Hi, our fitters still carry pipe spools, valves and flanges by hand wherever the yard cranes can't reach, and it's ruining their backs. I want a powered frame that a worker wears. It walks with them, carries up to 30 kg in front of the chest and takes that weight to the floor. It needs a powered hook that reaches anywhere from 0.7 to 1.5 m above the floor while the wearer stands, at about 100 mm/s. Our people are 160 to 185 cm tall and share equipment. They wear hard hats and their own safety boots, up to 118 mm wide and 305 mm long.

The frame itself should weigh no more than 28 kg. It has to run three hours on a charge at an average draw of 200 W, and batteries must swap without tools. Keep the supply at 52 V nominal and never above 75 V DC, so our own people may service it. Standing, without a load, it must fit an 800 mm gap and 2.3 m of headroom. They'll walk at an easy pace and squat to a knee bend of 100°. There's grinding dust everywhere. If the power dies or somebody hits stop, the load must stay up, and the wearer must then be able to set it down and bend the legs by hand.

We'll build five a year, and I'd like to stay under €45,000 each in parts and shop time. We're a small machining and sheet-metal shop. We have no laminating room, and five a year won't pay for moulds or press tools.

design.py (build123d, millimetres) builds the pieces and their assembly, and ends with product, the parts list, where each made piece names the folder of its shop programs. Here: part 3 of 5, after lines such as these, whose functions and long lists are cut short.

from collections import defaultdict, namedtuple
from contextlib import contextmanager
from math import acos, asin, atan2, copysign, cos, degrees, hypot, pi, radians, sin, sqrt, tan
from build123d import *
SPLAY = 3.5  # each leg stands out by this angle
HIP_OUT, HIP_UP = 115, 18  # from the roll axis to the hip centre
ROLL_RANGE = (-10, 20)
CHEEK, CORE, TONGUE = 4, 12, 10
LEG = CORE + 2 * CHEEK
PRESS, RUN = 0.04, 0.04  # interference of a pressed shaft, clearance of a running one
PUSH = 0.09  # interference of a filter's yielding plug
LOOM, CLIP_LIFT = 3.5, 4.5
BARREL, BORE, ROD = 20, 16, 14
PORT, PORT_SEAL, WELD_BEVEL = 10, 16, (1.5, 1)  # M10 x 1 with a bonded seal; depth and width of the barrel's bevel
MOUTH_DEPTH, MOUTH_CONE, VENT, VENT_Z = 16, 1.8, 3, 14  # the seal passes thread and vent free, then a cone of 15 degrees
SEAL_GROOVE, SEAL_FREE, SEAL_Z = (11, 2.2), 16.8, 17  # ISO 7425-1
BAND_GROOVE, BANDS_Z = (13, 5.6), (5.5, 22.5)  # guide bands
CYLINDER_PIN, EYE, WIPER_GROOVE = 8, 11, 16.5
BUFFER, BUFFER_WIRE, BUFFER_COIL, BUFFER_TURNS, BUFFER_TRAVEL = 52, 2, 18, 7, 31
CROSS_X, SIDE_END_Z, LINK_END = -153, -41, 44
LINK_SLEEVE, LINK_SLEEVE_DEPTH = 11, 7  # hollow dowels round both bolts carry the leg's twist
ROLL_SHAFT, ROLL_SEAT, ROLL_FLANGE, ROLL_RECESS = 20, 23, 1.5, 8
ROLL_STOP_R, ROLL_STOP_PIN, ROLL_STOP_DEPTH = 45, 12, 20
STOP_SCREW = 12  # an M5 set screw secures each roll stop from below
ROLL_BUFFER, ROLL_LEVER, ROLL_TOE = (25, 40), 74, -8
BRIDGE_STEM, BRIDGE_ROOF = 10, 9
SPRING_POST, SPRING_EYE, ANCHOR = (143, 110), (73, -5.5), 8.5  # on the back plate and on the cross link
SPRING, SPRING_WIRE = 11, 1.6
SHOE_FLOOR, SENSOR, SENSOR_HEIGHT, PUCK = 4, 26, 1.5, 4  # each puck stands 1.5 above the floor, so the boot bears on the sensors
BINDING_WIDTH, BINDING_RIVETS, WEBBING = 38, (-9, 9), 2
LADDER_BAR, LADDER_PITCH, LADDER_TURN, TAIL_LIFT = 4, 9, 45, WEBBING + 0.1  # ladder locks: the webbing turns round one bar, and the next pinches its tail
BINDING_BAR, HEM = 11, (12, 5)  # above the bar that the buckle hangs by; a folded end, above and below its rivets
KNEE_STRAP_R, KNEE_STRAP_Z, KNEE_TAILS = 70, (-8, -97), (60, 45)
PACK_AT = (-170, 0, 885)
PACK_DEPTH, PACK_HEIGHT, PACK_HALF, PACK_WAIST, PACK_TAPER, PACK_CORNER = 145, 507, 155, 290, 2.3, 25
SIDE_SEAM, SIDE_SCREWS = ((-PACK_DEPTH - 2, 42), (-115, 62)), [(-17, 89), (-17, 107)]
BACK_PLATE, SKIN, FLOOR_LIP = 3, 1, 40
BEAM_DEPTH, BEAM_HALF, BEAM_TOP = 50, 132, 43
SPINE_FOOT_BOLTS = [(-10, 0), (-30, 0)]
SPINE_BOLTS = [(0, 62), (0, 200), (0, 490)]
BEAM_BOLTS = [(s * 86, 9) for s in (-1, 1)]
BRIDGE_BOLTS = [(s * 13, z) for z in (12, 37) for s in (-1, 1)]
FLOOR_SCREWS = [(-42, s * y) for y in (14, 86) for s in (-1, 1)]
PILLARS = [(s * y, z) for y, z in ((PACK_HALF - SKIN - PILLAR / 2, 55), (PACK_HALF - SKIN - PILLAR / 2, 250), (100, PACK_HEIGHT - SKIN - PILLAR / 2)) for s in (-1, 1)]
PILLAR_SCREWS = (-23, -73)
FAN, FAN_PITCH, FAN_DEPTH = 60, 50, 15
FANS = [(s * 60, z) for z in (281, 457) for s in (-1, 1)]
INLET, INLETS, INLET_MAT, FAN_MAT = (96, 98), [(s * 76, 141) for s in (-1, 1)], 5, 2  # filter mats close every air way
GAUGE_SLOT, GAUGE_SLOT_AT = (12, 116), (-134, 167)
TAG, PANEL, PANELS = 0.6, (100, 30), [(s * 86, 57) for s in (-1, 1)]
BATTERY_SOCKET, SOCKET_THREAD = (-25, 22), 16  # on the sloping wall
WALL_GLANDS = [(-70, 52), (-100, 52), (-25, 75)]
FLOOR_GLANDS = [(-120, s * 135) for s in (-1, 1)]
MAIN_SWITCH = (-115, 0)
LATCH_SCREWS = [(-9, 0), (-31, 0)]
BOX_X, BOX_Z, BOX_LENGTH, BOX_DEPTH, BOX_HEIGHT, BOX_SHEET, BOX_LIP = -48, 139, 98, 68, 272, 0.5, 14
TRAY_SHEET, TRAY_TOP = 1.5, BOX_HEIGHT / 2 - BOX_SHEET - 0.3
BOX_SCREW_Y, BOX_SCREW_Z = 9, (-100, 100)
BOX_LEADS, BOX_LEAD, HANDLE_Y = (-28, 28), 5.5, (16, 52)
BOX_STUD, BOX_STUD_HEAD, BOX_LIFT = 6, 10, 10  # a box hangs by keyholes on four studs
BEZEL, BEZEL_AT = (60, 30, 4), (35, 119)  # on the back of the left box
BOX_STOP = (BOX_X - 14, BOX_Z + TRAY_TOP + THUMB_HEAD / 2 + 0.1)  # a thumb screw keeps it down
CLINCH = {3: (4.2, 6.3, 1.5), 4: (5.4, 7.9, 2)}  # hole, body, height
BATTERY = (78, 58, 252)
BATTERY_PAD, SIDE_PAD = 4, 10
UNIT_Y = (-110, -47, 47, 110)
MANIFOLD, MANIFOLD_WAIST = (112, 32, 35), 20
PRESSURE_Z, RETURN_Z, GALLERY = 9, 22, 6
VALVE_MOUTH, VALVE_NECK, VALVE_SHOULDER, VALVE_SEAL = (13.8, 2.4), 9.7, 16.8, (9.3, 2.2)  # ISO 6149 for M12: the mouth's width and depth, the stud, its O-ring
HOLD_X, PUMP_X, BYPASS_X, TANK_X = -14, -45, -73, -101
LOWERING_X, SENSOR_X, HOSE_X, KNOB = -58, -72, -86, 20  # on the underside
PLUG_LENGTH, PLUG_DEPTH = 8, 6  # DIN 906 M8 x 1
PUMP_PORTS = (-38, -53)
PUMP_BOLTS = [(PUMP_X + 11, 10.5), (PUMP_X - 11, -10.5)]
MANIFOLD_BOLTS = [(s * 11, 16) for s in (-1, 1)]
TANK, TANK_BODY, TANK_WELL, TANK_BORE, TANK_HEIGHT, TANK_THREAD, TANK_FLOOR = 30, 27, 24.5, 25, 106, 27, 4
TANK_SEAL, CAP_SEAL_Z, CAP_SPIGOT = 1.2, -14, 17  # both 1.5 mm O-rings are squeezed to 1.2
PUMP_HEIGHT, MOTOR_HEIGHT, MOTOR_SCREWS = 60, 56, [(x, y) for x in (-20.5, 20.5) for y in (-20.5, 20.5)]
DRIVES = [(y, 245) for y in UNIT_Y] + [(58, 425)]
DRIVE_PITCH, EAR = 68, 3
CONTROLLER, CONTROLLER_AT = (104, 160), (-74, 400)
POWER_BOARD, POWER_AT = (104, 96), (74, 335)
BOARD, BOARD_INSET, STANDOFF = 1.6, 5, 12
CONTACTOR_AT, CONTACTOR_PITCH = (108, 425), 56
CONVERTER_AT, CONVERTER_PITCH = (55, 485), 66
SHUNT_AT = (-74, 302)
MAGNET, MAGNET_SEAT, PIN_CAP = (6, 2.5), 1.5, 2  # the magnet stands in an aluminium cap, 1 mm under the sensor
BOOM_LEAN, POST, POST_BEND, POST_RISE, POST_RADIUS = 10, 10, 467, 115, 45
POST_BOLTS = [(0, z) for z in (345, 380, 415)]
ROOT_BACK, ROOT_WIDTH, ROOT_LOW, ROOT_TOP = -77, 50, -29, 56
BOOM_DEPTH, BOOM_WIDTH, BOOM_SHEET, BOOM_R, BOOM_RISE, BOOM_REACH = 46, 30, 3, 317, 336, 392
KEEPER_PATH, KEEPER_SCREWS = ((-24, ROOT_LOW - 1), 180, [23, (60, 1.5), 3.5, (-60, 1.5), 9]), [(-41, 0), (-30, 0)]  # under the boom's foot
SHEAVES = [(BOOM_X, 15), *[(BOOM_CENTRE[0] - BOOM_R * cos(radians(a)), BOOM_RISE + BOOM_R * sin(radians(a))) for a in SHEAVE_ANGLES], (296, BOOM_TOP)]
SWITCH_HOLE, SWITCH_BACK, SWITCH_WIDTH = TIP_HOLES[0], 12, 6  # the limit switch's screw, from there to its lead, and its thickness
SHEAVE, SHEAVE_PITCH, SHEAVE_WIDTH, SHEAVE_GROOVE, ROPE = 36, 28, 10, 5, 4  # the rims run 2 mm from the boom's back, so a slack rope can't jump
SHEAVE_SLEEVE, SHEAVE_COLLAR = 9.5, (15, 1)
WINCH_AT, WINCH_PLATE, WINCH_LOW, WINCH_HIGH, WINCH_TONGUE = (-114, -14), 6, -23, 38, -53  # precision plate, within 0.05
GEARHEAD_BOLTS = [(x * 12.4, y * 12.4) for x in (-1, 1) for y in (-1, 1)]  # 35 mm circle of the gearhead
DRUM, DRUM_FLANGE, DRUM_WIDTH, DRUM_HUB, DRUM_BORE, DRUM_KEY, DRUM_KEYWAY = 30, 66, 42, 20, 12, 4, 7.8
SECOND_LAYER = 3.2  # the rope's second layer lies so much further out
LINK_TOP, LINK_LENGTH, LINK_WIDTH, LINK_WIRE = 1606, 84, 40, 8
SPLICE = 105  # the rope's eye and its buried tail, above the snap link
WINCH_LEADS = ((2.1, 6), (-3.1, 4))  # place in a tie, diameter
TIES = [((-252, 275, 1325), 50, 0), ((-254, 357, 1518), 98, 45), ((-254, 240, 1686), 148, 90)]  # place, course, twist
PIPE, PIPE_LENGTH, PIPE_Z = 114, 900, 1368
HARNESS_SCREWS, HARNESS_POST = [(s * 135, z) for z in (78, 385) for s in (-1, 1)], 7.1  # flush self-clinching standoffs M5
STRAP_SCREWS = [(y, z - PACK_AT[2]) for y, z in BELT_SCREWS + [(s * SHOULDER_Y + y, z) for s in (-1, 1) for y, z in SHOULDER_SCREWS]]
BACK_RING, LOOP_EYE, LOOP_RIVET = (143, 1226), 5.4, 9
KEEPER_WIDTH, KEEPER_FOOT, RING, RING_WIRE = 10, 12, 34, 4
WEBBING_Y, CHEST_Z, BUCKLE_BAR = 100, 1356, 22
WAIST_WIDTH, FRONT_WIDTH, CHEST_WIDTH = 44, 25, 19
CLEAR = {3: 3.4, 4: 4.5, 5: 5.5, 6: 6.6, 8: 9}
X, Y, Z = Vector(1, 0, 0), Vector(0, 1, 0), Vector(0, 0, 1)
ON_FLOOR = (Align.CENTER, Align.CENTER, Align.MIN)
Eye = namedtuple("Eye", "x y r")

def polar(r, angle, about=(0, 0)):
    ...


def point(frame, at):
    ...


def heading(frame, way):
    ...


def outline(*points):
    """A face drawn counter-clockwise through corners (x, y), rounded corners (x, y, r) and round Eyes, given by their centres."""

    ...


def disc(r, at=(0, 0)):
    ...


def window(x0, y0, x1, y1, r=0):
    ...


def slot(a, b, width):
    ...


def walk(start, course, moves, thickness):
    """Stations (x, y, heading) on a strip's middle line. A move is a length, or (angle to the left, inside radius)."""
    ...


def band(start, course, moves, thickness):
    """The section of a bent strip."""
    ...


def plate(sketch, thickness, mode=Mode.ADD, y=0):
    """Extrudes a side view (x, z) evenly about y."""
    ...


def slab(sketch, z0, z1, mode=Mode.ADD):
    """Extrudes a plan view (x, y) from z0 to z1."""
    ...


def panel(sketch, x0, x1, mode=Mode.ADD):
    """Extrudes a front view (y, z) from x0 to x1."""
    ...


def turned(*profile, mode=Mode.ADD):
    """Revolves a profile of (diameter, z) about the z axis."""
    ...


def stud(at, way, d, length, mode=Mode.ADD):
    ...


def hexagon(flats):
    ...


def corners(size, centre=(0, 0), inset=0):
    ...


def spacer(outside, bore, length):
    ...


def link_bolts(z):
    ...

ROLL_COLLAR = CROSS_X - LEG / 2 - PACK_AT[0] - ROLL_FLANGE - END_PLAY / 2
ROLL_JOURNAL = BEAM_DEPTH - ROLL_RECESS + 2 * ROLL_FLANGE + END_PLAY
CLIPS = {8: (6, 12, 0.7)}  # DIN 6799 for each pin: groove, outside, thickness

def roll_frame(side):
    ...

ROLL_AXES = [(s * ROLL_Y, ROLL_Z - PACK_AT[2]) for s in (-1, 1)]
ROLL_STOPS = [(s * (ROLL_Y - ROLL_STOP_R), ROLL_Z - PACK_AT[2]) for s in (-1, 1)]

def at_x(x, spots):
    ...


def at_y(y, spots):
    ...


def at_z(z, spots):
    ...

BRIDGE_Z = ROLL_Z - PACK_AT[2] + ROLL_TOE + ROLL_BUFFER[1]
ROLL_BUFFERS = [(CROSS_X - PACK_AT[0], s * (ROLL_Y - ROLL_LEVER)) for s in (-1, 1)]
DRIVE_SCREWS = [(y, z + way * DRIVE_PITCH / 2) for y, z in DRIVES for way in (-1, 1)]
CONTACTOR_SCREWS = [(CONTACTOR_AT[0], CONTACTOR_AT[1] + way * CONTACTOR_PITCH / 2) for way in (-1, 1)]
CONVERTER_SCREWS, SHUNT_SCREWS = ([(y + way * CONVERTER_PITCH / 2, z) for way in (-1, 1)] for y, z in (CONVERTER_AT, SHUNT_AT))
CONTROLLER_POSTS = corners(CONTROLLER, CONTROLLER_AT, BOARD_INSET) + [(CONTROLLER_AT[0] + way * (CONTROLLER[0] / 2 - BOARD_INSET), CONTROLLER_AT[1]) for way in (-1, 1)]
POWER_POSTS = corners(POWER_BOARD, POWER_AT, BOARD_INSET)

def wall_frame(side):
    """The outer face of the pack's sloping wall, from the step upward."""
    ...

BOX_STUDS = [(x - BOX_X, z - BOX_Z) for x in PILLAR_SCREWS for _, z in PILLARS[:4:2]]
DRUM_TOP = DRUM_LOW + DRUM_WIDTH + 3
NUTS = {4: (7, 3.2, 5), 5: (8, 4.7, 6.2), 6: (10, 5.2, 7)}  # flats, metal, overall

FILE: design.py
def make_clinch_nut(d):
    shank, body, high = CLINCH[d]
    with BuildPart() as nut:
        turned((d, -0.9), (shank, -0.9), (shank, 0), (body, 0), (body, high), (d, high))
    return nut.part


def make_cable_clip():
    """z = 0 is stuck on; the loom runs along x."""
    with BuildPart() as clip:
        panel(outline((-4.5, 0), (4.5, 0), Eye(0, CLIP_LIFT, LOOM / 2 + 1.2)), -6, 6)
        stud((-6, 0, CLIP_LIFT), X, LOOM + 0.1, 12, Mode.SUBTRACT)
        panel(window(-1, CLIP_LIFT, 1, 2 * CLIP_LIFT), -6, 6, Mode.SUBTRACT)
    return clip.part


def make_cable_tie():
    """Round both of the winch's leads, which run along z."""
    with BuildPart() as tie:
        slab(outline(*[Eye(x, 0, d / 2 + 1) for x, d in WINCH_LEADS]), -1.8, 1.8)
        slab(window(5.5, -2.5, 10, 2.5, 0.5), -2.5, 2.5)
        slab(outline(*[Eye(x, 0, d / 2) for x, d in WINCH_LEADS]), -2.5, 2.5, Mode.SUBTRACT)
    return tie.part


def make_lock_nut(d):
    flats, metal, high = NUTS[d]
    with BuildPart() as nut:
        slab(hexagon(flats), 0, metal)
        turned((0, metal), (0.94 * flats, metal), (0.8 * flats, high), (0, high))
        stud((0, 0, 0), Z, d, high, Mode.SUBTRACT)
    return nut.part


def make_thin_nut(d, flats):
    with BuildPart() as nut:
        slab(hexagon(flats), 0, d / 2)
        stud((0, 0, 0), Z, d, d / 2, Mode.SUBTRACT)
    return nut.part


def make_dowel(d, length):
    with BuildPart() as pin:
        turned((0, 0), (d - 1, 0), (d, 0.5), (d, length - 0.5), (d - 1, length), (0, length))
    return pin.part


def make_clip(pin):
    groove, outside, thick = CLIPS[pin]
    with BuildPart() as clip:
        turned((groove, 0), (outside, 0), (outside, thick), (groove, thick))
        slab(outline((0, -0.42 * groove), (outside, -0.7 * groove), (outside, 0.7 * groove), (0, 0.42 * groove)), 0, thick, Mode.SUBTRACT)
    return clip.part


def make_rivet(grip):
    with BuildPart() as rivet:
        turned((0, -grip - 2.4), (4.5, -grip - 1.7), (7, -grip), (4, -grip), (4, 0), (7, 0), (4.5, 1.7), (0, 2.4))
    return rivet.part


def make_ring(bore, outside, width):
    """Washers, plain bushes, standoffs and the rings of ball bearings."""
    return spacer(outside, bore, width)


def make_flanged_bush(bore, outside, length, flange, thick, r):
    """Steel-backed PTFE; z = 0 lies under the flange, which is wrapped over the radius r."""
    with BuildPart() as bush:
        turned((bore, thick - length), (outside - 0.6, thick - length), (outside, thick - length + 0.5), (outside, 0, r), (flange, 0), (flange, thick), (bore, thick))
    return bush.part


def make_magnet():
    """Magnetised across its diameter, so that the field turns with the pin."""
    with BuildPart() as magnet:
        Cylinder(MAGNET[0] / 2, MAGNET[1], align=ON_FLOOR)
    return magnet.part


def make_o_ring(bore, cord):
    with BuildPart() as ring:
        Torus((bore + cord) / 2, cord / 2)
    return ring.part


def make_spring_post():
    with BuildPart() as post:
        turned((0, -9), (4, -9), (4, 0), (5, 0), (5, ANCHOR - 1), (3, ANCHOR - 1), (3, ANCHOR + 1), (5, ANCHOR + 1), (5, ANCHOR + 2.5), (0, ANCHOR + 2.5))
        slab(hexagon(7), 0, 3)
    return post.part


def make_spring_eye():
    with BuildPart() as eye:
        stud((0, 0, -6), Z, 4, 6)
        slab(hexagon(7), 0, 2)
        plate(outline((-2.5, 2), (2.5, 2), Eye(0, 6, 3)), 2)
        stud((0, -2, 6), Y, 2.6, 4, Mode.SUBTRACT)
    return eye.part


def make_roll_spring(length):
    """An extension spring along z, between the insides of its two eyes."""
    r, wire, hook = (SPRING - SPRING_WIRE) / 2, SPRING_WIRE / 2, SPRING - 2 * SPRING_WIRE
    with BuildPart() as spring:
        turned((2 * (r - wire), hook), (SPRING, hook), (SPRING, length - hook), (2 * (r - wire), length - hook))
        for z, way in ((r - wire, 1), (length - r + wire, -1)):
            with Locations(Plane.YZ.shift_origin((0, 0, z))):
                Torus(r, wire)
            stud((0, -r, z + way * r), Y, 0.9 * SPRING_WIRE, 2 * r)
    return spring.part


def make_cable_gland():
    with BuildPart() as gland:
        turned((0, -8), (12, -8), (12, 5.5), (16.7, 5.5), (16.7, 16), (12, 22), (0, 22))
        slab(hexagon(15), 0, 3.5)
        stud((0, 0, -8), Z, 6.5, 30, Mode.SUBTRACT)
    return gland.part


def make_grommet(bore, seat, wall):
    with BuildPart() as grommet:
        turned((bore, -wall - 2), (seat, -wall - 2), (seat + 1.7, -wall), (seat, -wall), (seat, 0), (seat + 3.7, 0), (seat + 3.7, 2), (bore, 2))
    return grommet.part


def make_main_switch():
    with BuildPart() as switch:
        slab(window(-9.5, -6.35, 9.5, 6.35), -11, 0)
        slab(window(-3.9, -2.4, 3.9, 2.4), -17, -11)
        slab(window(-10.5, -7.5, 10.5, 7.5), 0, 2)
        plate(outline((-8.3, 2), (8.3, 2), (8.3, 5), (-8.3, 3)), 10)
    return switch.part


# ---------------------------------------------------------------- Bought units: hydraulics
def make_rod_end():
    """Spherical rod end, 8 mm, 42 long to ISO 12240-4 series K, with an M8 shank along z."""
    with BuildPart() as eye:
        plate(outline(Eye(0, 0, EYE), (4, 15), (-4, 15)), 9)
        stud((0, -CORE / 2 + 0.05, 0), Y, 10.4, CORE - 0.1)
        stud((0, 0, 12), Z, 8, 30)
        stud((0, -CORE, 0), Y, CYLINDER_PIN, 2 * CORE, Mode.SUBTRACT)
    return eye.part


def make_buffer_spring():
    """Seven free coils, 3.9 N/mm: it meets the gland in a deep squat, and gives 118 N at the knee's stop, with 790 MPa in the wire."""
    wire, mean, end = BUFFER_WIRE, BUFFER_COIL, 0.75 * BUFFER_WIRE
    with BuildPart() as spring:
        with BuildLine() as path:
            Helix((BUFFER - wire - 0.2) / (BUFFER_TURNS + 1), BUFFER - wire - 0.2, mean / 2, center=(0, 0, wire / 2 + 0.1))
        with BuildSketch(Plane(origin=path.line @ 0, z_dir=path.line % 0)):
            Circle(wire / 2 - 0.1)
        sweep(is_frenet=True)
        for z in (0, BUFFER - end):
            turned((mean - wire, z), (mean + wire, z), (mean + wire, z + end), (mean - wire, z + end))
    return spring.part


def make_roll_buffer():
    """It hangs along -z on its stud."""
    d, length = ROLL_BUFFER
    with BuildPart() as buffer:
        turned((0, -length), (d - 5, -length), (d, 2.5 - length), (d, 0), (6, 0), (6, 8), (0, 8))
    return buffer.part


def make_guide_band():
    root, width = BAND_GROOVE
    return spacer(BORE - 0.1, root, width - 0.1)


def make_piston_seal():
    """At its free size: the bore squeezes it by 14 %, and it fills 84 % of its groove."""
    (root, width), side, bevel = SEAL_GROOVE, 0.25, 0.55
    low, high = side, width - side
    with BuildPart() as seal:
        turned((root, low), (SEAL_FREE - 2 * bevel, low), (SEAL_FREE, low + bevel), (SEAL_FREE, high - bevel), (SEAL_FREE - 2 * bevel, high), (root, high))
    return seal.part


def make_wiper_ring():
    """Its lip bears on the rod, and its rim in the gland's groove."""
    lip, rim = ROD - 0.4, WIPER_GROOVE
    with BuildPart() as ring:
        turned((lip, -0.3), (rim, -0.8), (rim, 0.8), (lip, 0.3))
    return ring.part


def make_vent_filter():
    with BuildPart() as plug:
        stud((0, 0, -1.2), Z, VENT + PUSH, 1.2)
    return plug.part

def make_elbow(thread, stem, length, banjo=False):
    """A swivel elbow with a crimped hose tail along x; z = 0 seals on the port. A banjo's hollow bolt is turned by a key in its outer end."""
    seal, top = 13 if banjo else PORT_SEAL, stem + (10 if banjo else 6)
    with BuildPart() as elbow:
        turned((0, -6), (thread, -6), (thread, 0), (seal, 0), (seal, 2), (10, 2), (10, stem - 6), (12, stem - 6), (12, top), (0, top))
        if banjo:
            slab(hexagon(6), top - 5, top, Mode.SUBTRACT)
        else:
            slab(hexagon(12), 2, 7)
        stud((0, 0, stem), X, 9, length)
        panel(Pos(0, stem) * hexagon(12), 0.22 * length, 0.36 * length)
        panel(Pos(0, stem) * hexagon(11), 0.42 * length, 0.5 * length)
        stud((0.58 * length, 0, stem), X, 12, 0.42 * length)
        stud((0, 0, -6), Z, 4, stem + 8, Mode.SUBTRACT)
        stud((0, 0, stem), X, 4, length, Mode.SUBTRACT)
    return elbow.part


def make_bleed_plug():
    with BuildPart() as plug:
        turned((0, -6), (PORT, -6), (PORT, 0), (PORT_SEAL, 0), (PORT_SEAL, 1.5), (14, 1.5), (14, 4), (0, 4))
        slab(hexagon(5), -1, 4, Mode.SUBTRACT)
    return plug.part


def make_gallery_plug():
    with BuildPart() as plug:
        proud = PLUG_LENGTH - PLUG_DEPTH
        turned((0, -PLUG_DEPTH), (7, -PLUG_DEPTH), (8, 0.5 - PLUG_DEPTH), (8, proud), (0, proud))
        slab(hexagon(4), proud - 4, proud, Mode.SUBTRACT)
    return plug.part


def cartridge():
    """Its O-ring lies in the neck, under a round shoulder."""
    turned((0, -21), (8, -21), (8, -16), (8.6, -16), (8.6, -8.5), (12, -8.5), (12, -3.6), (VALVE_NECK, -2.5), (VALVE_NECK, 0), (VALVE_SHOULDER, 0), (VALVE_SHOULDER, 1.5), (0, 1.5))
    slab(hexagon(14), 1.5, 5)


def make_lowering_valve():
    """A needle valve whose knob hangs under the pack's floor. Opened by hand, it lets its joint bend without power."""
    seat, knob = PRESSURE_Z + 5, BEAM_TOP - 1
    with BuildPart() as valve:
        turned((0, -seat - 1), (2, -seat - 1), (4, 1 - seat), (4, -5), (8, -5), (8, 0), (6, 0), (6, knob), (KNOB, knob), (KNOB, knob + 13), (KNOB - 2, knob + 14), (0, knob + 14))
        slab(hexagon(10), 0, 8)
        for k in range(8):
            stud((*polar(KNOB / 2 + 1, 45 * k), knob + 3), Z, 5, 11, Mode.SUBTRACT)
    return valve.part


def make_tank_strainer():
    """A mesh thimble under a closed top: it strains the oil both ways, and spreads the returning jet."""
    with BuildPart() as strainer:
        turned((GALLERY, -4), (GALLERY + 1 + PUSH, -4), (GALLERY + 1 + PUSH, 0), (16, 0), (16, 15), (0, 15), (0, 14.5), (15, 14.5), (15, 0.5), (GALLERY, 0.5))
    return strainer.part


def make_solenoid_valve():
    with BuildPart() as valve:
        cartridge()
        turned((0, 5), (22, 5), (22, 37), (10, 37), (10, 42), (0, 42))
    return valve.part


def make_relief_valve():
    with BuildPart() as valve:
        cartridge()
        stud((0, 0, 5), Z, 11, 12)
    return valve.part


def make_pressure_sensor():
    with BuildPart() as sensor:
        turned((0, -5.5), (8, -5.5), (8, 0), (12, 0), (12, 26), (6, 26), (6, 30), (0, 30))
        slab(hexagon(12), 0, 6)
    return sensor.part


def make_breather():
    with BuildPart() as breather:
        turned((0, -70), (2, -70), (2, -5), (5, -5), (5, 0), (7, 0), (7, 9), (0, 9))
        slab(hexagon(8), 0, 3)
    return breather.part


def make_pump():
    """Gear pump with its bell housing; the two ports and their seals lie in its underside."""
    with BuildPart() as pump:
        slab(window(-16, -16, 16, 16, 3), 0, 44)
        turned((0, 44), (30, 44), (34, 48), (46, PUMP_HEIGHT - 7), (0, PUMP_HEIGHT - 7))
        slab(window(-25, -25, 25, 25, 4), PUMP_HEIGHT - 7, PUMP_HEIGHT)
        stud((0, 0, PUMP_HEIGHT), -Z, 22, 3, Mode.SUBTRACT)
        for x, y in MOTOR_SCREWS:
            stud((x, y, PUMP_HEIGHT), -Z, 3, 7, Mode.SUBTRACT)
        for x, y in PUMP_BOLTS:
            stud((x - PUMP_X, y, 0), Z, 4, 12, Mode.SUBTRACT)
        for x in PUMP_PORTS:
            stud((x - PUMP_X, 0, 0), Z, 4, 14, Mode.SUBTRACT)
        stud((0, 0, 12), Z, 8, 6, Mode.SUBTRACT)
        stud((-9, 0, 13), X, 4, 17, Mode.SUBTRACT)
    return pump.part


def make_pump_motor():
    with BuildPart() as motor:
        turned((0, -2), (22 - RUN, -2), (22 - RUN, 0), (49, 0), (49, MOTOR_HEIGHT - 12), (47, MOTOR_HEIGHT - 10), (32, MOTOR_HEIGHT - 10), (32, MOTOR_HEIGHT), (0, MOTOR_HEIGHT))
        slab(window(-25, -25, 25, 25, 4), 0, 4)
        for x, y in MOTOR_SCREWS:
            stud((x, y, 0), Z, CLEAR[3], 4, Mode.SUBTRACT)
    return motor.part


# ---------------------------------------------------------------- Bought units: electrics
def flanged_case(width, length, height, pitch):
    """A case with two screw ears on its y axis."""
    with BuildPart() as case:
        slab(window(-width / 2, -length / 2, width / 2, length / 2, 2), 0, EAR)
        slab(window(-width / 2, 5 - pitch / 2, width / 2, pitch / 2 - 5, 2), EAR, height)
        for way in (-1, 1):
            stud((0, way * pitch / 2, 0), Z, CLEAR[3], EAR, Mode.SUBTRACT)
    return case.part


def make_servo_drive():
    return flanged_case(54, 78, 22, DRIVE_PITCH)


def make_contactor():
    return flanged_case(36, 66, 44, CONTACTOR_PITCH)


def make_converter():
    return flanged_case(36, 76, 20, CONVERTER_PITCH)


def make_shunt_regulator():
    return flanged_case(30, 76, 20, CONVERTER_PITCH)


def make_fan():
    with BuildPart() as fan:
        slab(window(-FAN / 2, -FAN / 2, FAN / 2, FAN / 2, 4), 0, FAN_DEPTH)
        stud((0, 0, 0), Z, FAN - 3, FAN_DEPTH, Mode.SUBTRACT)
        stud((0, 0, 1), Z, 24, FAN_DEPTH - 1)
        for k in range(4):
            slab(slot(polar(8, 45 + 90 * k), polar(30, 45 + 90 * k), 3), FAN_DEPTH - 2, FAN_DEPTH)
        for k in range(7):
            slab(outline(*[polar(r, a + k * 360 / 7) for r, a in ((11, 0), (27, 12), (27, 42), (11, 32))]), 5, 6.5)
        for x, y in corners((FAN_PITCH, FAN_PITCH)):
            stud((x, y, 0), Z, 4, FAN_DEPTH, Mode.SUBTRACT)
    return fan.part


def make_charge_gauge():
    wide, long = GAUGE_SLOT[0] / 2, GAUGE_SLOT[1] / 2
    with BuildPart() as gauge:
        slab(window(0.1 - wide, 0.1 - long, wide - 0.1, long - 0.1), -5, 0)
        slab(window(-wide - 1, -long - 1, wide + 1, long + 1, 1), 0, 1.2)
        for way in (-1, 1):
            plate(outline((way * (wide - 0.1), -4), (way * (wide + 0.4), -SKIN - 0.1), (way * (wide - 0.1), -SKIN - 0.1)), 10)
    return gauge.part


def make_battery():
    with BuildPart() as battery:
        slab(window(-BATTERY[0] / 2, 0, BATTERY[0] / 2, BATTERY[1], 4), 0, BATTERY[2])
    return battery.part


def make_box_handle():
    span = HANDLE_Y[1] - HANDLE_Y[0]
    with BuildPart() as handle:
        with BuildLine():
            FilletPolyline((0, 0, 0), (0, 0, 26), (0, span, 26), (0, span, 0), radius=8)
        with BuildSketch():
            Circle(3)
        sweep()
        for y in (0, span):
            stud((0, y, 0), Z, 3, 8, Mode.SUBTRACT)
    return handle.part


def make_power_socket():
    with BuildPart() as socket:
        turned((0, -12), (SOCKET_THREAD, -12), (SOCKET_THREAD, 0), (21, 0), (21, 2), (18, 2), (18, 14), (15, 14), (15, 4), (0, 4))
        slab(window(6, -1, 8, 1), 4, 14)  # key
    return socket.part


def make_power_plug():
    with BuildPart() as plug:
        turned((0, 4), (15, 4), (15, 14), (18, 14), (18, 38), (13, 52), (0, 52))
        slab(window(5.9, -1.1, 8, 1.1), 4, 14, Mode.SUBTRACT)
    return plug.part


def make_sole_sensor():
    with BuildPart() as sensor:
        Cylinder(SENSOR / 2, SENSOR_HEIGHT, align=ON_FLOOR)
    return sensor.part


def make_strain_gauge():
    with BuildPart() as gauge:
        slab(window(-4, -10, 4, 10), 0, 1)
    return gauge.part


def make_limit_switch():
    """A flat reed switch inside the boom, beside the rope where it leaves the last sheave. It opens when the magnet on the rope's splice comes within 25 mm, and touches nothing"""
    with BuildPart() as switch:
        plate(window(-SWITCH_BACK, -19, 8, 7, 1), SWITCH_WIDTH)
        stud((0, SWITCH_WIDTH / 2, 0), -Y, 5, SWITCH_WIDTH, Mode.SUBTRACT)
    return switch.part


def make_pendant():
    """x = 0 is its back."""
    with BuildPart() as pendant:
        panel(window(-27, -65, 27, 65, 12), 0, 30)
        fillet(pendant.faces().sort_by(Axis.X)[-1].edges(), 5)
        stud((0, 0, 30), X, 4, 9, Mode.SUBTRACT)
    return pendant.part


def make_pendant_keys():
    """Up and down buttons, two lamps and a charge display on one carrier."""
    with BuildPart() as keys:
        panel(window(-16, -22, 16, 45, 4), 30, 30.5)
        panel(window(-12, 20, 12, 41, 2), 30.5, 32)
        for y in (-8.5, 8.5):
            stud((30.5, y, 1), X, 13, 4)
            stud((30.5, y, -14), X, 8, 2)
    return keys.part


def make_pendant_knob():
    """It stands on the pendant's top, beside the lead."""
    with BuildPart() as knob:
        slab(window(8, -15, 22, -6, 2), 65, 73)
    return knob.part


def make_stop_button():
    with BuildPart() as button:
        turned((0, 0), (16, 0), (16, 6), (26, 6), (26, 10), (18, 14), (0, 15))
    return button.part


def make_release_handle():
    """Pulled down, it frees the winch's brake. x = 0 is its foot, sewn to a front strap."""
    with BuildPart() as handle:
        panel(window(-11, 5, 11, 35, 2), 0, 2)
        panel(window(-4, 5, 4, 35), 0, 15)
        stud((15, 0, 5), Z, 10, 30)
        stud((15, 0, -15), Z, 4, 22)
        stud((15, -25, -15), Y, 10, 50)
    return handle.part


# ---------------------------------------------------------------- Bought units: hoist
def make_gearhead():
    """z = 0 is its mounting face."""
    with BuildPart() as gearhead:
        turned((15.1, -2), (28 - RUN, -2), (28 - RUN, 0), (42, 0), (42, 66), (38, 70), (0, 70), (0, 12), (15.1, 12))
        for x, y in GEARHEAD_BOLTS:
            stud((x, y, 0), Z, 4, 10, Mode.SUBTRACT)
    return gearhead.part


SHAFT_SHOULDER = WINCH_LOW + DRUM_TOP - WINCH_HIGH + 0.1  # below the gearhead's face


def make_gearhead_shaft():
    with BuildPart() as shaft:
        turned((0, -30), (DRUM_BORE - 1, -30), (DRUM_BORE - 0.02, -29.5), (DRUM_BORE - 0.02, SHAFT_SHOULDER), (15, SHAFT_SHOULDER), (15, 11.9), (0, 11.9))
        slab(window(0, 0.01 - DRUM_KEY / 2, 7.5, DRUM_KEY / 2 - 0.01), -28, SHAFT_SHOULDER - 2)
    return shaft.part


def make_winch_motor():
    with BuildPart() as motor:
        turned((0, 70), (40, 70), (40, 131), (42, 131), (42, 136), (40, 136), (40, 148), (0, 148))
    return motor.part


def make_winch_brake():
    """Spring-applied brake and encoder under one cover, with its plug, and a stub for the pull cable that frees the brake by hand."""
    with BuildPart() as brake:
        turned((0, 148), (40, 148), (40, 212), (42, 212), (42, 219), (0, 219))
        way = Vector(*polar(1, 140), 0)
        stud((0, 0, 196), way, 12, 40)
        stud(way * 40 + Z * 196, way, 9, 26)
        stud((0, 0, 200), -Y, 10, 34)
    return brake.part


def make_rope_coil():
    """Ten turns, and three more on them: four stay on the drum with the hook at its lowest."""
    turns, r = 10, (DRUM + ROPE) / 2 + 0.05
    pitch = DRUM_WIDTH / turns
    with BuildPart() as coil:
        turned((DRUM, 0), (DRUM + ROPE, 0), (DRUM + ROPE, DRUM_WIDTH), (DRUM, DRUM_WIDTH))
        with Locations(*[(0, 0, (k + 0.5) * pitch) for k in range(turns)]):
            Torus(r, ROPE / 2)
        with Locations(*[(0, 0, (k + 1) * pitch) for k in range(3)]):
            Torus(r + SECOND_LAYER, ROPE / 2)
    return coil.part


def make_rope_eye():
    """The rope's spliced end round the snap link's bow, whose top is the origin."""
    bow = -LINK_WIRE / 2
    with BuildPart() as eye:
        with Locations(Plane.YZ.shift_origin((0, 0, bow))):
            Torus(LINK_WIRE / 2 + ROPE / 2 + 0.15, ROPE / 2)
        turned((0, 1.5), (4.6, 1.5), (8, 10), (8, 25), (5.5, SPLICE - 10), (ROPE, SPLICE - 6), (ROPE, SPLICE), (0, SPLICE))
    return eye.part


def make_toggle_latch():
    """Ties the boom's foot down to the spine, beside the post's bolts; x = 0 lies at the back plate."""
    boom = Pos(BACK_PLATE, 0, POST_BEND - PACK_HEIGHT) * Rot(0, BOOM_LEAN, 0) * Pos(0, 0, POST_RISE)
    lip_x, lip_z, _ = walk(*KEEPER_PATH, 2)[-1]
    with BuildPart() as latch:
        slab(window(-50, -10, -3, 10, 2), 0, 2)
        for y in (-8.5, 8.5):
            plate(outline((-50, 2), (-12, 2), (-38, 28, 3), (-46, 28, 3)), 2, y=y)
        stud((-42, -8.5, 22), Y, 4, 17)
        extrude(boom * (Plane.XZ * band((lip_x + 6, lip_z + 2), 180, [7, (112, 1.5), 27], 2)), amount=5, both=True)
        for x, y in LATCH_SCREWS:
            stud((x, y, 0), Z, CLEAR[4], 2, Mode.SUBTRACT)
    return latch.part


def make_latch_keeper():
    with BuildPart() as keeper:
        plate(band(*KEEPER_PATH, 2), 12)
        for x, y in KEEPER_SCREWS:
            stud((x, y, ROOT_LOW), -Z, CLEAR[4], 2, Mode.SUBTRACT)
    return keeper.part


def link_ring(width, length, wire):
    with BuildPart() as ring:
        with BuildLine(Plane.XZ) as path:
            r, straight = (width - wire) / 2, length - width
            Line((r, -width / 2), (r, -width / 2 - straight))
            CenterArc((0, -width / 2 - straight), r, 180, 180)
            Line((-r, -width / 2 - straight), (-r, -width / 2))
            CenterArc((0, -width / 2), r, 0, 180)
        with BuildSketch(Plane((r, 0, -width / 2))):
            Circle(wire / 2)
        sweep(path=path.wires()[0])
    return ring.part


def make_snap_link():
    """It hangs along -z from its origin."""
    with BuildPart() as link:
        add(link_ring(LINK_WIDTH, LINK_LENGTH, LINK_WIRE))
        stud((LINK_WIRE / 2 - LINK_WIDTH / 2, 0, -LINK_LENGTH + 22), Z, 11.5, 34)
    return link.part


def make_sling():
    """Webbing round the pipe, with an eye in the snap link; the origin lies on the pipe's axis."""
    bar = LINK_TOP - LINK_LENGTH + LINK_WIRE / 2 - PIPE_Z
    with BuildPart() as sling:
        plate(outline(Eye(0, 0, PIPE / 2 + 3), Eye(0, bar - 26, 7)), 40)
        plate(outline(Eye(0, 0, PIPE / 2), Eye(0, bar - 26, 4)), 40, Mode.SUBTRACT)
        panel(outline((-9, bar - 21.5), (9, bar - 21.5), Eye(0, bar, 8.2)), -3, 3)
        panel(outline(Eye(0, bar - 12, 4.6), Eye(0, bar, 4.6)), -3, 3, Mode.SUBTRACT)
    return sling.part


def make_pipe_spool():
    """The load: 100A pipe with JIS 10K flanges under dust covers, a flanged branch and a hanger plate."""
    half = PIPE_LENGTH / 2
    branch = Pos(0, 120 - half, 0) * Rot(0, 96, 0)
    way = heading(branch, Z)
    with BuildPart() as pipe:
        stud((0, -half, 0), Y, PIPE, PIPE_LENGTH)
        for d, start, length in ((60, 0, 112), (155, 112, 16), (70, 128, 2)):
            stud(point(branch, (0, 0, start)), way, d, length)
        for k in range(4):
            stud(point(branch, (*polar(60, 45 + 90 * k), 112)), way, 19, 16, Mode.SUBTRACT)
        plate(outline((0, 0), (100, 10), (105, 75), (15, 130), (-15, 50)), 6, y=branch.position.Y)
        for side in (-1, 1):
            stud((0, side * (half - 18), 0), side * Y, 215, 18)
            stud((0, side * half, 0), side * Y, 150, 2)
            for k in range(8):
                x, z = polar(88, 10 + 45 * k)
                stud((x, side * half, z), -side * Y, 19, 18, Mode.SUBTRACT)
    return pipe.part


# ---------------------------------------------------------------- Bought units: wear
def ladder(root, bar, webbing):
    """Two rails from x = root, the bar that the webbing turns round, and the bar that pinches its tail; z = 0 lies on the webbing."""
    way, half = copysign(1, bar - root), webbing / 2 + 2
    pinch = bar + way * LADDER_PITCH
    near, far = sorted((root, pinch + 2.5 * way))
    for side in (-1, 1):
        plate(window(near, 0, far, 6, 1), 3, y=side * half)
    stud((bar, -half, LADDER_BAR / 2 + 0.1), Y, LADDER_BAR, 2 * half)
    stud((pinch, -half, TAIL_LIFT + 1.5), Y, 3, 2 * half)


def make_buckle(webbing):
    """A side-release buckle with a ladder at each end."""
    # Its two halves are drawn latched as one piece
    long, wide = BUCKLE_BAR - 6, webbing / 2 + 3.5
    with BuildPart() as buckle:
        slab(window(-long, -wide, long, wide), 0, 6)
        slab(window(3 - long, 3 - wide, long - 3, wide - 3, 1), 2, 6, Mode.SUBTRACT)
        slab(window(5 - long, 4.5 - wide, long - 5, wide - 4.5, 1), 2, 8)
        for way in (-1, 1):
            ladder(way * (long - 2), way * BUCKLE_BAR, webbing)
    return buckle.part


def make_ladder_lock():
    """The origin lies at its bar; the foot is sewn to a shoulder strap."""
    with BuildPart() as lock:
        slab(window(-17, -FRONT_WIDTH / 2 - 2, -6, FRONT_WIDTH / 2 + 2), -WEBBING, 3)
        ladder(-17, 0, FRONT_WIDTH)
    return lock.part


def make_strap_buckle():
    """z = 0 lies on the webbing, under the bar that it hangs by."""
    half = BINDING_WIDTH / 2 + 2
    with BuildPart() as buckle:
        ladder(-4, BINDING_BAR, BINDING_WIDTH)
        stud((0, -half, LADDER_BAR / 2 + 0.1), Y, LADDER_BAR, 2 * half)
    return buckle.part


def make_ring_keeper():
    """A hump of webbing over a ring's wire; y = 0 lies on the cloth that it is sewn to."""
    with BuildPart() as keeper:
        moves = [KEEPER_FOOT, (60, 2), 2.1, (-120, 2.5), 2.1, (60, 2), KEEPER_FOOT]
        span = walk((0, 0), 0, moves, WEBBING)[-1][0]
        slab(band((-span / 2, WEBBING / 2), 0, moves, WEBBING), -KEEPER_WIDTH / 2, KEEPER_WIDTH / 2)
    return keeper.part


def make_ring_loop():
    """A loop of webbing round a ring's wire; x = 0 lies on the plate that its foot is riveted to."""
    eye = (WEBBING + LOOP_EYE / 2, 0)
    with BuildPart() as loop:
        slab(window(0, -LOOP_RIVET - 5, WEBBING, 0), -KEEPER_WIDTH / 2, KEEPER_WIDTH / 2)
        slab(disc(LOOP_EYE / 2 + WEBBING - 0.2, eye), -KEEPER_WIDTH / 2, KEEPER_WIDTH / 2)
        slab(disc(LOOP_EYE / 2 - 0.1, eye), -KEEPER_WIDTH / 2, KEEPER_WIDTH / 2, Mode.SUBTRACT)
        stud((0, -LOOP_RIVET, 0), X, 4.2, WEBBING, Mode.SUBTRACT)
    return loop.part


def make_strap_slide():
    """Three bars for 50 mm webbing; z = 0 lies on the cloth that its middle bar is sewn to."""
    with BuildPart() as slide:
        slab(window(-17, -29, 17, 29, 4), 0, 4)
        for x in (-8, 8):
            slab(window(x - 4, -25, x + 4, 25, 1), 0, 4, Mode.SUBTRACT)
    return slide.part


def make_belt_ring():
    with BuildPart() as ring:
        Torus(RING / 2, RING_WIRE / 2)
    return ring.part


def make_knee_straps():
    """The two straps of a knee pad, joined in front; the origin lies in the knee, x points forward."""
    with BuildPart() as straps:
        for z, tail in zip(KNEE_STRAP_Z, KNEE_TAILS):
            turned((2 * KNEE_STRAP_R - 4, z - 19), (2 * KNEE_STRAP_R, z - 19), (2 * KNEE_STRAP_R, z + 19), (2 * KNEE_STRAP_R - 4, z + 19))
            slab(window(-KNEE_STRAP_R - 1.5, -tail, 0.5 - KNEE_STRAP_R, 6), z - 18, z + 18)
        slab(band(polar(KNEE_STRAP_R - 1, -20), 70, [(40, KNEE_STRAP_R - 1.75)], 1.5), KNEE_STRAP_Z[1], KNEE_STRAP_Z[0])
        for side in (-1, 1):
            stud((0, side * (KNEE_STRAP_R - 2.3), KNEE_STRAP_Z[1]), side * Y, 14, 1.2)
            stud((0, side * (KNEE_STRAP_R - 2.3), KNEE_STRAP_Z[1]), side * Y, CLEAR[5], 3, Mode.SUBTRACT)
    return straps.part


def make_knee_pad():
    rows = [(-196, 60, 8, 14), (-175, 54, 20, 36), (-130, 48, 40, 52), (-70, 46, 54, 57), (-20, 46, 56, 56), (12, 48, 42, 46), (30, 56, 18, 24)]  # z, centre, half depth, half width
    with BuildPart() as pad:
        for proud in (2, 0):  # the hard cap, and the cushion that it is riveted to
            for z, x, deep, wide in rows:
                with BuildSketch(Plane((x, 0, z))):
                    Ellipse(deep + proud, wide + proud)
            loft()
            if proud:
                plate(outline((110, -160), (110, 26), (76, 26), (72, -70, 300), (76, -160)), 140, Mode.INTERSECT)
        with Locations(*[(x + deep * cos(radians(40)), side * wide * sin(radians(40)), z) for z, x, deep, wide in rows[3:6] for side in (-1, 1)]):
            Sphere(3.5)
        stud((0, 0, -165), Z, 2 * KNEE_STRAP_R, 210, Mode.SUBTRACT)
        stud((-12, 0, -210), Z, 2 * KNEE_STRAP_R, 45, Mode.SUBTRACT)
    return pad.part


# ---------------------------------------------------------------- Putting it together
places, bodies = defaultdict(list), defaultdict(list, frame=[])
joins, order, joints, loops, stops, followers, bends, springs, cables, flows = ([] for _ in range(10))
benches = [order]
PACK = Pos(*PACK_AT)
POST_FRAME = PACK * Pos(BACK_PLATE, 0, POST_BEND)
BOOM = POST_FRAME * Rot(0, BOOM_LEAN, 0) * Pos(0, 0, POST_RISE)
WINCH = BOOM * Pos(*WINCH_AT, 0)
ROPE_AT = point(BOOM, (SHEAVES[-1][0], 0, SHEAVES[-1][1])) + X * SHEAVE_PITCH / 2
TIE_FRAMES = [Pos(*at) * Rot(course - 90, 0, 0) * Rot(0, 0, twist) for at, course, twist in TIES]
SIDES = {"left": 1, "right": -1}


def listed(vector):
    return [round(v, 5) for v in vector]


def aim(frame, at, way, x=None):
    """A place in a frame, with the piece's z axis along way."""
    return frame * Location(Plane(origin=at, z_dir=way, x_dir=x))


def put(name, where, body, way=None, travel=40, join=None, **how):
    """Adds copies as one step of assembly; they come from way, or along their own z. join is (kind, to which copy)."""
    spots = where if isinstance(where, list) else [where]
    names = [f"{name}-{len(places[name]) + k + 1}" for k in range(len(spots))]
    places[name] += spots
    bodies[body] += names
    if join:
        joins.extend([copy, join[1], join[0]] for copy in names)
    if benches[-1] and not how:
        how = {"from": listed(heading(spots[0], Z) if way is None else way), "travel": travel}
    benches[-1].append({"put": names, **how})
    return names if isinstance(where, list) else names[0]


def along(name, where, body):
    """Adds another part of the bought unit that the last step put."""
    places[name].append(where)
    copy = f"{name}-{len(places[name])}"
    bodies[body].append(copy)
    benches[-1][-1]["put"].append(copy)
    return copy


@contextmanager
def group(name, way=None, travel=0, **how):
    benches.append([])
    yield
    steps = benches.pop()
    how = how or ({"from": listed(way), "travel": travel} if benches[-1] else {})
    benches[-1] += [{"group": name, "steps": steps}, {"put": ["@" + name], **how}]


def screws(name, frame, spots, out, body="frame"):
    """Screws whose heads bear at spots and face out."""
    return put(name, [aim(frame, at, out) for at in spots], body, travel=float(name.split("x")[-1]) + 3)


def nuts(name, frame, spots, out, body="frame"):
    return put(name, [aim(frame, at, out) for at in spots], body, travel=14)


def hinge(name, on, moves, frame, at, axis, swing=None, **more):
    joints.append({"name": name, "type": "hinge", "on": on, "moves": moves, "at": listed(point(frame, at)), "axis": listed(heading(frame, axis)), **({"range": list(swing)} if swing else {}), **more})


def legs_level(leg):
    return {f"{leg} hip roll": 0, f"{leg} hip yaw": 0}


def passive(name, on, moves, frame, at, axis, swing, low, high, held_by="hand"):
    """A hinge that the wearer moves once that foot is off the floor, with the two pieces that meet at each end."""
    # "hand" is the wearer's leg, strapped in at thigh, knee and boot
    leg = name.split()[0]
    step = {joint: angle for joint, angle in {**legs_level(leg), f"{leg} hip": 50, f"{leg} knee": 75}.items() if joint != name}
    hinge(name, on, moves, frame, at, axis, swing, after=step, **({"holds_by": held_by} if held_by else {}))
    stops.extend({"joint": name, "at": end, "between": pair} for end, pair in zip(swing, (low, high)))


def pin_with_clip(name, d, grip, place, body, open_to):
    """A headed pin, and its E-clip pushed on from the side."""
    put(name, place, body, travel=grip + 8)
    seat = point(place, (0, 0, -grip - 0.25 - CLIPS[d][2]))
    put(f"Clip {CLIPS[d][0]}", aim(Pos(), seat, heading(place, Z), open_to), body, -open_to, 14)


def gland(frame, at, out):
    put("Cable gland", aim(frame, at, out), "frame", travel=12)
    nuts("Gland nut", frame, [Vector(at) - out * SKIN], -out)


def build_back_frame():
    beam = put("Pelvis beam", PACK, "frame")
    for x, out in ((0, X), (ROLL_RECESS - BEAM_DEPTH, -X)):
        put("Roll bush", [aim(PACK, at, out) for at in at_x(x, ROLL_AXES)], "frame", travel=20, join=("press", beam))
    put("Roll stop", [aim(PACK, at, X) for at in at_x(-ROLL_STOP_DEPTH, ROLL_STOPS)], "frame", travel=25, join=("press", beam))
    screws(f"Set screw M5x{STOP_SCREW}", PACK, [(-ROLL_STOP_DEPTH / 2, y, z - ROLL_STOP_PIN / 2 - STOP_SCREW) for y, z in ROLL_STOPS], -Z)
    put("Spine", PACK, "frame")
    screws("Cap screw M8x50", PACK, at_z(SKIN + 9, SPINE_FOOT_BOLTS), -Z)
    with group("back plate", X, 40):
        back = put("Back plate", PACK, "frame")
        put("Standoff", [aim(PACK, at, -X) for at in at_x(BACK_PLATE, CONTROLLER_POSTS + POWER_POSTS)], "frame", X, 16, ("press", back))
        put("Harness standoff", [aim(PACK, at, X) for at in at_x(0, HARNESS_SCREWS + STRAP_SCREWS)], "frame", -X, 22, ("press", back))
        put("Inlet mat", [PACK * Pos(BACK_PLATE, *at) for at in INLETS], "frame", X, 15, ("glue", back))
    screws("Button screw M6x12", PACK, at_x(BACK_PLATE, BEAM_BOLTS + SPINE_BOLTS[1:]), X)
    put("Post", POST_FRAME, "frame", X)
    screws("Button screw M8x30", PACK, at_x(BACK_PLATE + POST, POST_BOLTS), X)


def build_pump_unit(k):
    unit, (length, _, height) = PACK * Pos(0, UNIT_Y[k], BEAM_TOP), MANIFOLD
    with group(f"pump unit {k + 1}", -X, 130):
        put("Manifold", unit, "frame")
        put("Gallery plug", [aim(unit, (0, 0, z), X) for z in (PRESSURE_Z, RETURN_Z)], "frame", travel=10)
        put("Gallery plug", aim(unit, (-length, 0, RETURN_Z), -X), "frame", travel=10)
        for valve, seat in (("Relief valve", aim(unit, (-length, 0, PRESSURE_Z), -X)), ("Holding valve", unit * Pos(HOLD_X, 0, height)), ("Bypass valve", unit * Pos(BYPASS_X, 0, height))):
            with group(f"{valve.lower()} {k + 1}", heading(seat, Z), 25):
                put(valve, seat, "frame")
                put("Valve seal", seat * Pos(0, 0, -VALVE_MOUTH[1] / 2), "frame", in_place="opened")
        put("Pump", unit * Pos(PUMP_X, 0, height), "frame", travel=60)
        flange = unit * Pos(PUMP_X, 0, height + PUMP_HEIGHT)
        put("Pump motor", flange, "frame", travel=12)
        screws("Cap screw M3x10", flange, at_z(4, MOTOR_SCREWS), Z)
        screws("Cap screw M4x40", unit, at_z(5, PUMP_BOLTS), -Z)
        tank = unit * Pos(TANK_X, 0, height)
        put("Tank seal", tank * Pos(0, 0, -TANK_SEAL / 2), "frame", travel=8)
        can = put("Reservoir", tank, "frame", travel=12)
        put("Tank strainer", tank * Pos(0, 0, TANK_FLOOR), "frame", travel=TANK_HEIGHT + 5, join=("press", can))
        with group(f"reservoir cap {k + 1}", Z, 20):
            put("Reservoir cap", tank * Pos(0, 0, TANK_HEIGHT), "frame")
            put("Cap seal", tank * Pos(0, 0, TANK_HEIGHT + CAP_SEAL_Z), "frame", -Z, 8)
        put("Breather", tank * Pos(0, 0, TANK_HEIGHT + 4), "frame", travel=75)
    screws("Button screw M4x10", unit, at_x(BACK_PLATE, MANIFOLD_BOLTS), X)


def spring_ends(side):
    """Where the eyes of a hip's spring bear: on the cross link, and on the back plate."""
    low = point(roll_frame(side), (CROSS_X + SPRING_EYE[1], side * SPRING_EYE[0], HIP_UP + SIDE_END_Z + LINK_END / 2 + 6))
    high = point(PACK, (BACK_PLATE + ANCHOR, side * SPRING_POST[0], SPRING_POST[1]))
    way = (high - low).normalized()
    return low + way * 0.8, high + way * 1.55


SPRING_LENGTH = (spring_ends(1)[1] - spring_ends(1)[0]).length


def build_roll_bridge():
    with group("roll bridge", X, 40):
        put("Roll bridge", PACK, "frame")
        put("Roll buffer", [PACK * Pos(x, y, BRIDGE_Z) for x, y in ROLL_BUFFERS], "frame", -Z, 12)
    screws("Button screw M6x25", PACK, at_x(BACK_PLATE + BRIDGE_STEM, BRIDGE_BOLTS), X)


def build_cross_link(name, side):
    """The hip roll hinge."""
    roll, body = roll_frame(side), f"{name} hip link"
    shaft_at = aim(roll, (CROSS_X - LEG / 2, 0, 0), X)
    with group(f"{name} cross link", X, 70):
        link = put("Cross link", roll * Pos(CROSS_X, 0, 0) * Rot(0, 0, side * 90), body)
        put("Roll shaft", shaft_at, body, -X, 25, ("press", link))
        put("Roll washer", shaft_at * Pos(0, 0, LEG), body, travel=15)
        screws("Button screw M8x16", shaft_at, [(0, 0, LEG + 3)], Z, body)
        seats = [(CROSS_X, side * (HIP_OUT - LEG / 2 - LINK_SLEEVE_DEPTH + 0.5), HIP_UP + z) for z in link_bolts(SIDE_END_Z)]
        put("Link sleeve", [aim(roll, at, side * Y) for at in seats], body, travel=16, join=("press", link))
    end = -ROLL_COLLAR - ROLL_JOURNAL
    put("Roll washer", aim(shaft_at, (0, 0, end), -Z), body, travel=15)
    screws("Button screw M8x16", shaft_at, [(0, 0, end - 3)], -Z, body)
    put("Spring eye", roll * Pos(CROSS_X + SPRING_EYE[1], side * SPRING_EYE[0], HIP_UP + SIDE_END_Z + LINK_END / 2), body, travel=8)
    put("Spring post", aim(PACK, (BACK_PLATE, side * SPRING_POST[0], SPRING_POST[1]), X), "frame", travel=12)
    nuts("Lock nut M4", PACK, [(0, side * SPRING_POST[0], SPRING_POST[1])], -X)
    low, high = spring_ends(side)
    spring = put("Roll spring", aim(Pos(), low, high - low, X), "frame", in_place="opened")
    springs.append({"copy": spring, "from": [body, listed(low)], "to": ["frame", listed(high)]})
    bends.append(["Roll buffer-2" if side > 0 else "Roll buffer-1", link])
    stop = ["Roll stop-2" if side > 0 else "Roll stop-1", link]
    passive(f"{name} hip roll", "frame", body, roll, (CROSS_X, 0, 0), side * X, [a - SPLAY for a in ROLL_RANGE], stop, stop, None)


def hose_elbow(y):
    """Under the pack; the inner ones point back past the outer ones."""
    tail = Vector(-0.7, copysign(0.7, y), 0) if abs(y) < 80 else Vector(0, copysign(1, y), 0)
    return aim(PACK, (HOSE_X, y, BEAM_TOP), -Z, tail)


def build_electrics():
    for name, spots, x, ears in (
        ("Servo drive", DRIVES[:-1], Y, DRIVE_SCREWS[:-2]), ("Winch drive", DRIVES[-1:], Y, DRIVE_SCREWS[-2:]),
        ("Contactor", [CONTACTOR_AT], Y, CONTACTOR_SCREWS), ("Converter", [CONVERTER_AT], Z, CONVERTER_SCREWS), ("Shunt regulator", [SHUNT_AT], Z, SHUNT_SCREWS),
    ):
        put(name, [aim(PACK, at, -X, x) for at in at_x(0, spots)], "frame", travel=130)
        screws("Button screw M3x6", PACK, at_x(-EAR, ears), -X)
    for name, centre, posts in (("Controller board", CONTROLLER_AT, CONTROLLER_POSTS), ("Power board", POWER_AT, POWER_POSTS)):
        put(name, aim(PACK, (BACK_PLATE - STANDOFF, *centre), -X, -Y), "frame", travel=60)
        screws("Button screw M3x6", PACK, at_x(BACK_PLATE - STANDOFF - BOARD, posts), -X)

def build_pack():
    put("Pressure sensor", [aim(PACK, (SENSOR_X, y, BEAM_TOP), -Z) for y in UNIT_Y], "frame", travel=10)
    put("Lowering valve", [aim(PACK, (LOWERING_X, y, BEAM_TOP), -Z) for y in UNIT_Y], "frame", travel=20)
    put("Pillar", [PACK * Pos(0, y, z) * Rot(90 * (z > PACK_WAIST), 0, 0) for y, z in PILLARS], "frame", -X, 40)
    screws("Button screw M4x10", PACK, at_x(BACK_PLATE, PILLARS), X)
    with group("floor", -Z, 50):
        floor = put("Pack floor", PACK, "frame")
        put("Main switch", aim(PACK, (*MAIN_SWITCH, 0), -Z, X), "frame", travel=22, join=("snap", floor))
        for at in at_z(0, FLOOR_GLANDS):
            gland(PACK, at, -Z)
    screws("Button screw M4x8", PACK, at_z(0, FLOOR_SCREWS), -Z)
    for y in UNIT_Y:
        put("Pack elbow", hose_elbow(y), "frame", travel=50)
    with group("shell", -X, 160):
        shell = put("Pack shell", PACK, "frame")
        for side in SIDES.values():
            wall, (x, z) = PACK * wall_frame(side), BATTERY_SOCKET
            put("Power socket", aim(wall, (x, 0, z), side * Y, Z), "frame", travel=16)
            nuts("Socket nut", wall, [(x, -side * SKIN, z)], -side * Y)
            put("Clinch nut M4", aim(PACK, (BOX_STOP[0], side * (PACK_HALF - SKIN), BOX_STOP[1]), -side * Y), "frame", travel=8, join=("press", shell))
        for at in at_y(0, WALL_GLANDS):
            gland(PACK * wall_frame(1), at, Y)
        put("Clinch nut M3", [aim(PACK * wall_frame(-1), at, Y) for at in at_y(SKIN, SIDE_SCREWS)], "frame", travel=8, join=("press", shell))
        screws("Button screw M3x5", PACK * wall_frame(-1), at_y(0, SIDE_SCREWS), -Y)
    screws("Button screw M4x8", PACK, at_z(PACK_HEIGHT, [(x, y) for x in PILLAR_SCREWS for y, _ in PILLARS[4:]]), Z)
    put("Toggle latch", PACK * Pos(0, 0, PACK_HEIGHT), "frame")
    screws("Button screw M4x10", PACK, at_z(PACK_HEIGHT + 2, LATCH_SCREWS), Z)
    rear = PACK * Pos(-PACK_DEPTH, 0, 0)
    with group("rear cover", -X, 40):
        cover = put("Rear cover", rear, "frame")
        put("Fan mat", [aim(rear, at, X, Y) for at in at_x(0, FANS)], "frame", travel=10, join=("glue", cover))
        put("Fan", [aim(rear, at, X, Y) for at in at_x(FAN_MAT, FANS)], "frame", travel=20)
        screws("Button screw M4x10", rear, at_x(-SKIN, [at for fan in FANS for at in corners((FAN_PITCH, FAN_PITCH), fan)]), -X)
        put("Charge gauge", aim(rear, (-SKIN, *GAUGE_SLOT_AT), -X, Y), "frame", travel=12, join=("snap", cover))
        put("Rating plate", [rear * Pos(-SKIN, *at) for at in PANELS], "frame", -X, 10, ("glue", cover))
    screws("Button screw M4x8", rear, at_x(-SKIN, PILLARS), -X)


def box_frame(side):
    return PACK * Pos(BOX_X, side * PACK_HALF, BOX_Z) * Rot(0, 0, 90 - side * 90)


def build_battery_box(name, side):
    box, top = box_frame(side), TRAY_TOP
    put("Box stud", [aim(box, at, Y) for at in at_y(0, BOX_STUDS)], "frame", travel=12)
    with group(f"{name} battery box", path=[[0, 0, BOX_LIFT], [0, side * 30, 0]]):
        tray = put("Battery tray", box, "frame")
        for way in (-1, 1):
            seats = [(way * (BOX_LENGTH / 2 - BOX_SHEET - TRAY_SHEET), BOX_SCREW_Y, z) for z in BOX_SCREW_Z]
            put("Clinch nut M3", [aim(box, at, -way * X) for at in seats], "frame", travel=8, join=("press", tray))
        put("Box handle", box * Pos(0, HANDLE_Y[0], top), "frame", travel=15)
        screws("Button screw M3x6", box, [(0, y, top - TRAY_SHEET) for y in HANDLE_Y], -Z)
        put("Grommet", [box * Pos(x, BOX_DEPTH / 2, top) for x in BOX_LEADS], "frame", travel=10, join=("snap", tray))
        pad = put("Battery pad", box * Pos(0, TRAY_SHEET + BATTERY_PAD / 2, 0), "frame", side * Y, 70, ("glue", tray))
        # The battery stands on the tray's floor, on hook-and-loop tape that peels off the pad
        put("Battery", box * Pos(0, TRAY_SHEET + BATTERY_PAD, TRAY_SHEET - top), "frame", side * Y, 70, ("glue", pad))
        with group(f"{name} battery cover", side * Y, 70):
            cover = put("Battery cover", box, "frame")
            put("Side pad", [box * Pos(way * (BOX_LENGTH / 2 - BOX_SHEET - SIDE_PAD / 2), 0, 0) for way in (-1, 1)], "frame", -side * Y, 60, ("glue", cover))
            if side > 0:
                put("Box bezel", box * Pos(-BOX_LENGTH / 2, *BEZEL_AT), "frame", -X, 10, ("glue", cover))
        for way in (-1, 1):
            screws("Button screw M3x5", box, [(way * BOX_LENGTH / 2, BOX_SCREW_Y, z) for z in BOX_SCREW_Z], way * X)
    put("Thumb screw", aim(PACK, (BOX_STOP[0], side * PACK_HALF, BOX_STOP[1]), side * Y), "frame", travel=7)
    # The plug latches in its socket, and a pull on its sleeve frees it
    put("Power plug", aim(PACK * wall_frame(side), (BATTERY_SOCKET[0], 0, BATTERY_SOCKET[1]), side * Y, Z), "frame", travel=20, join=("press", "Power socket-1" if side > 0 else "Power socket-2"))


def build_sheave(k, inward):
    centre, body = aim(BOOM, (SHEAVES[k][0], 0, SHEAVES[k][1]), -Y), f"sheave {k + 1}"
    with group(body, heading(BOOM, inward), 60):
        sheave = put("Sheave", centre, body)
        put("Sheave bearing outer", centre * Pos(0, 0, -3), body, travel=14, join=("press", sheave))
        along("Sheave bearing inner", centre * Pos(0, 0, -3), "frame")
    for way in (-1, 1):
        put("Sheave spacer", aim(centre, (0, 0, way * 3), way * Z), "frame", travel=24)
    screws("Bright screw M6x40", centre, [(0, 0, BOOM_WIDTH / 2 + SHEAVE_COLLAR[1])], Z)
    nuts("Lock nut M6", centre, [(0, 0, -BOOM_WIDTH / 2 - SHEAVE_COLLAR[1])], -Z)
    hinge(body, "frame", body, centre, (0, 0, 0), Z)
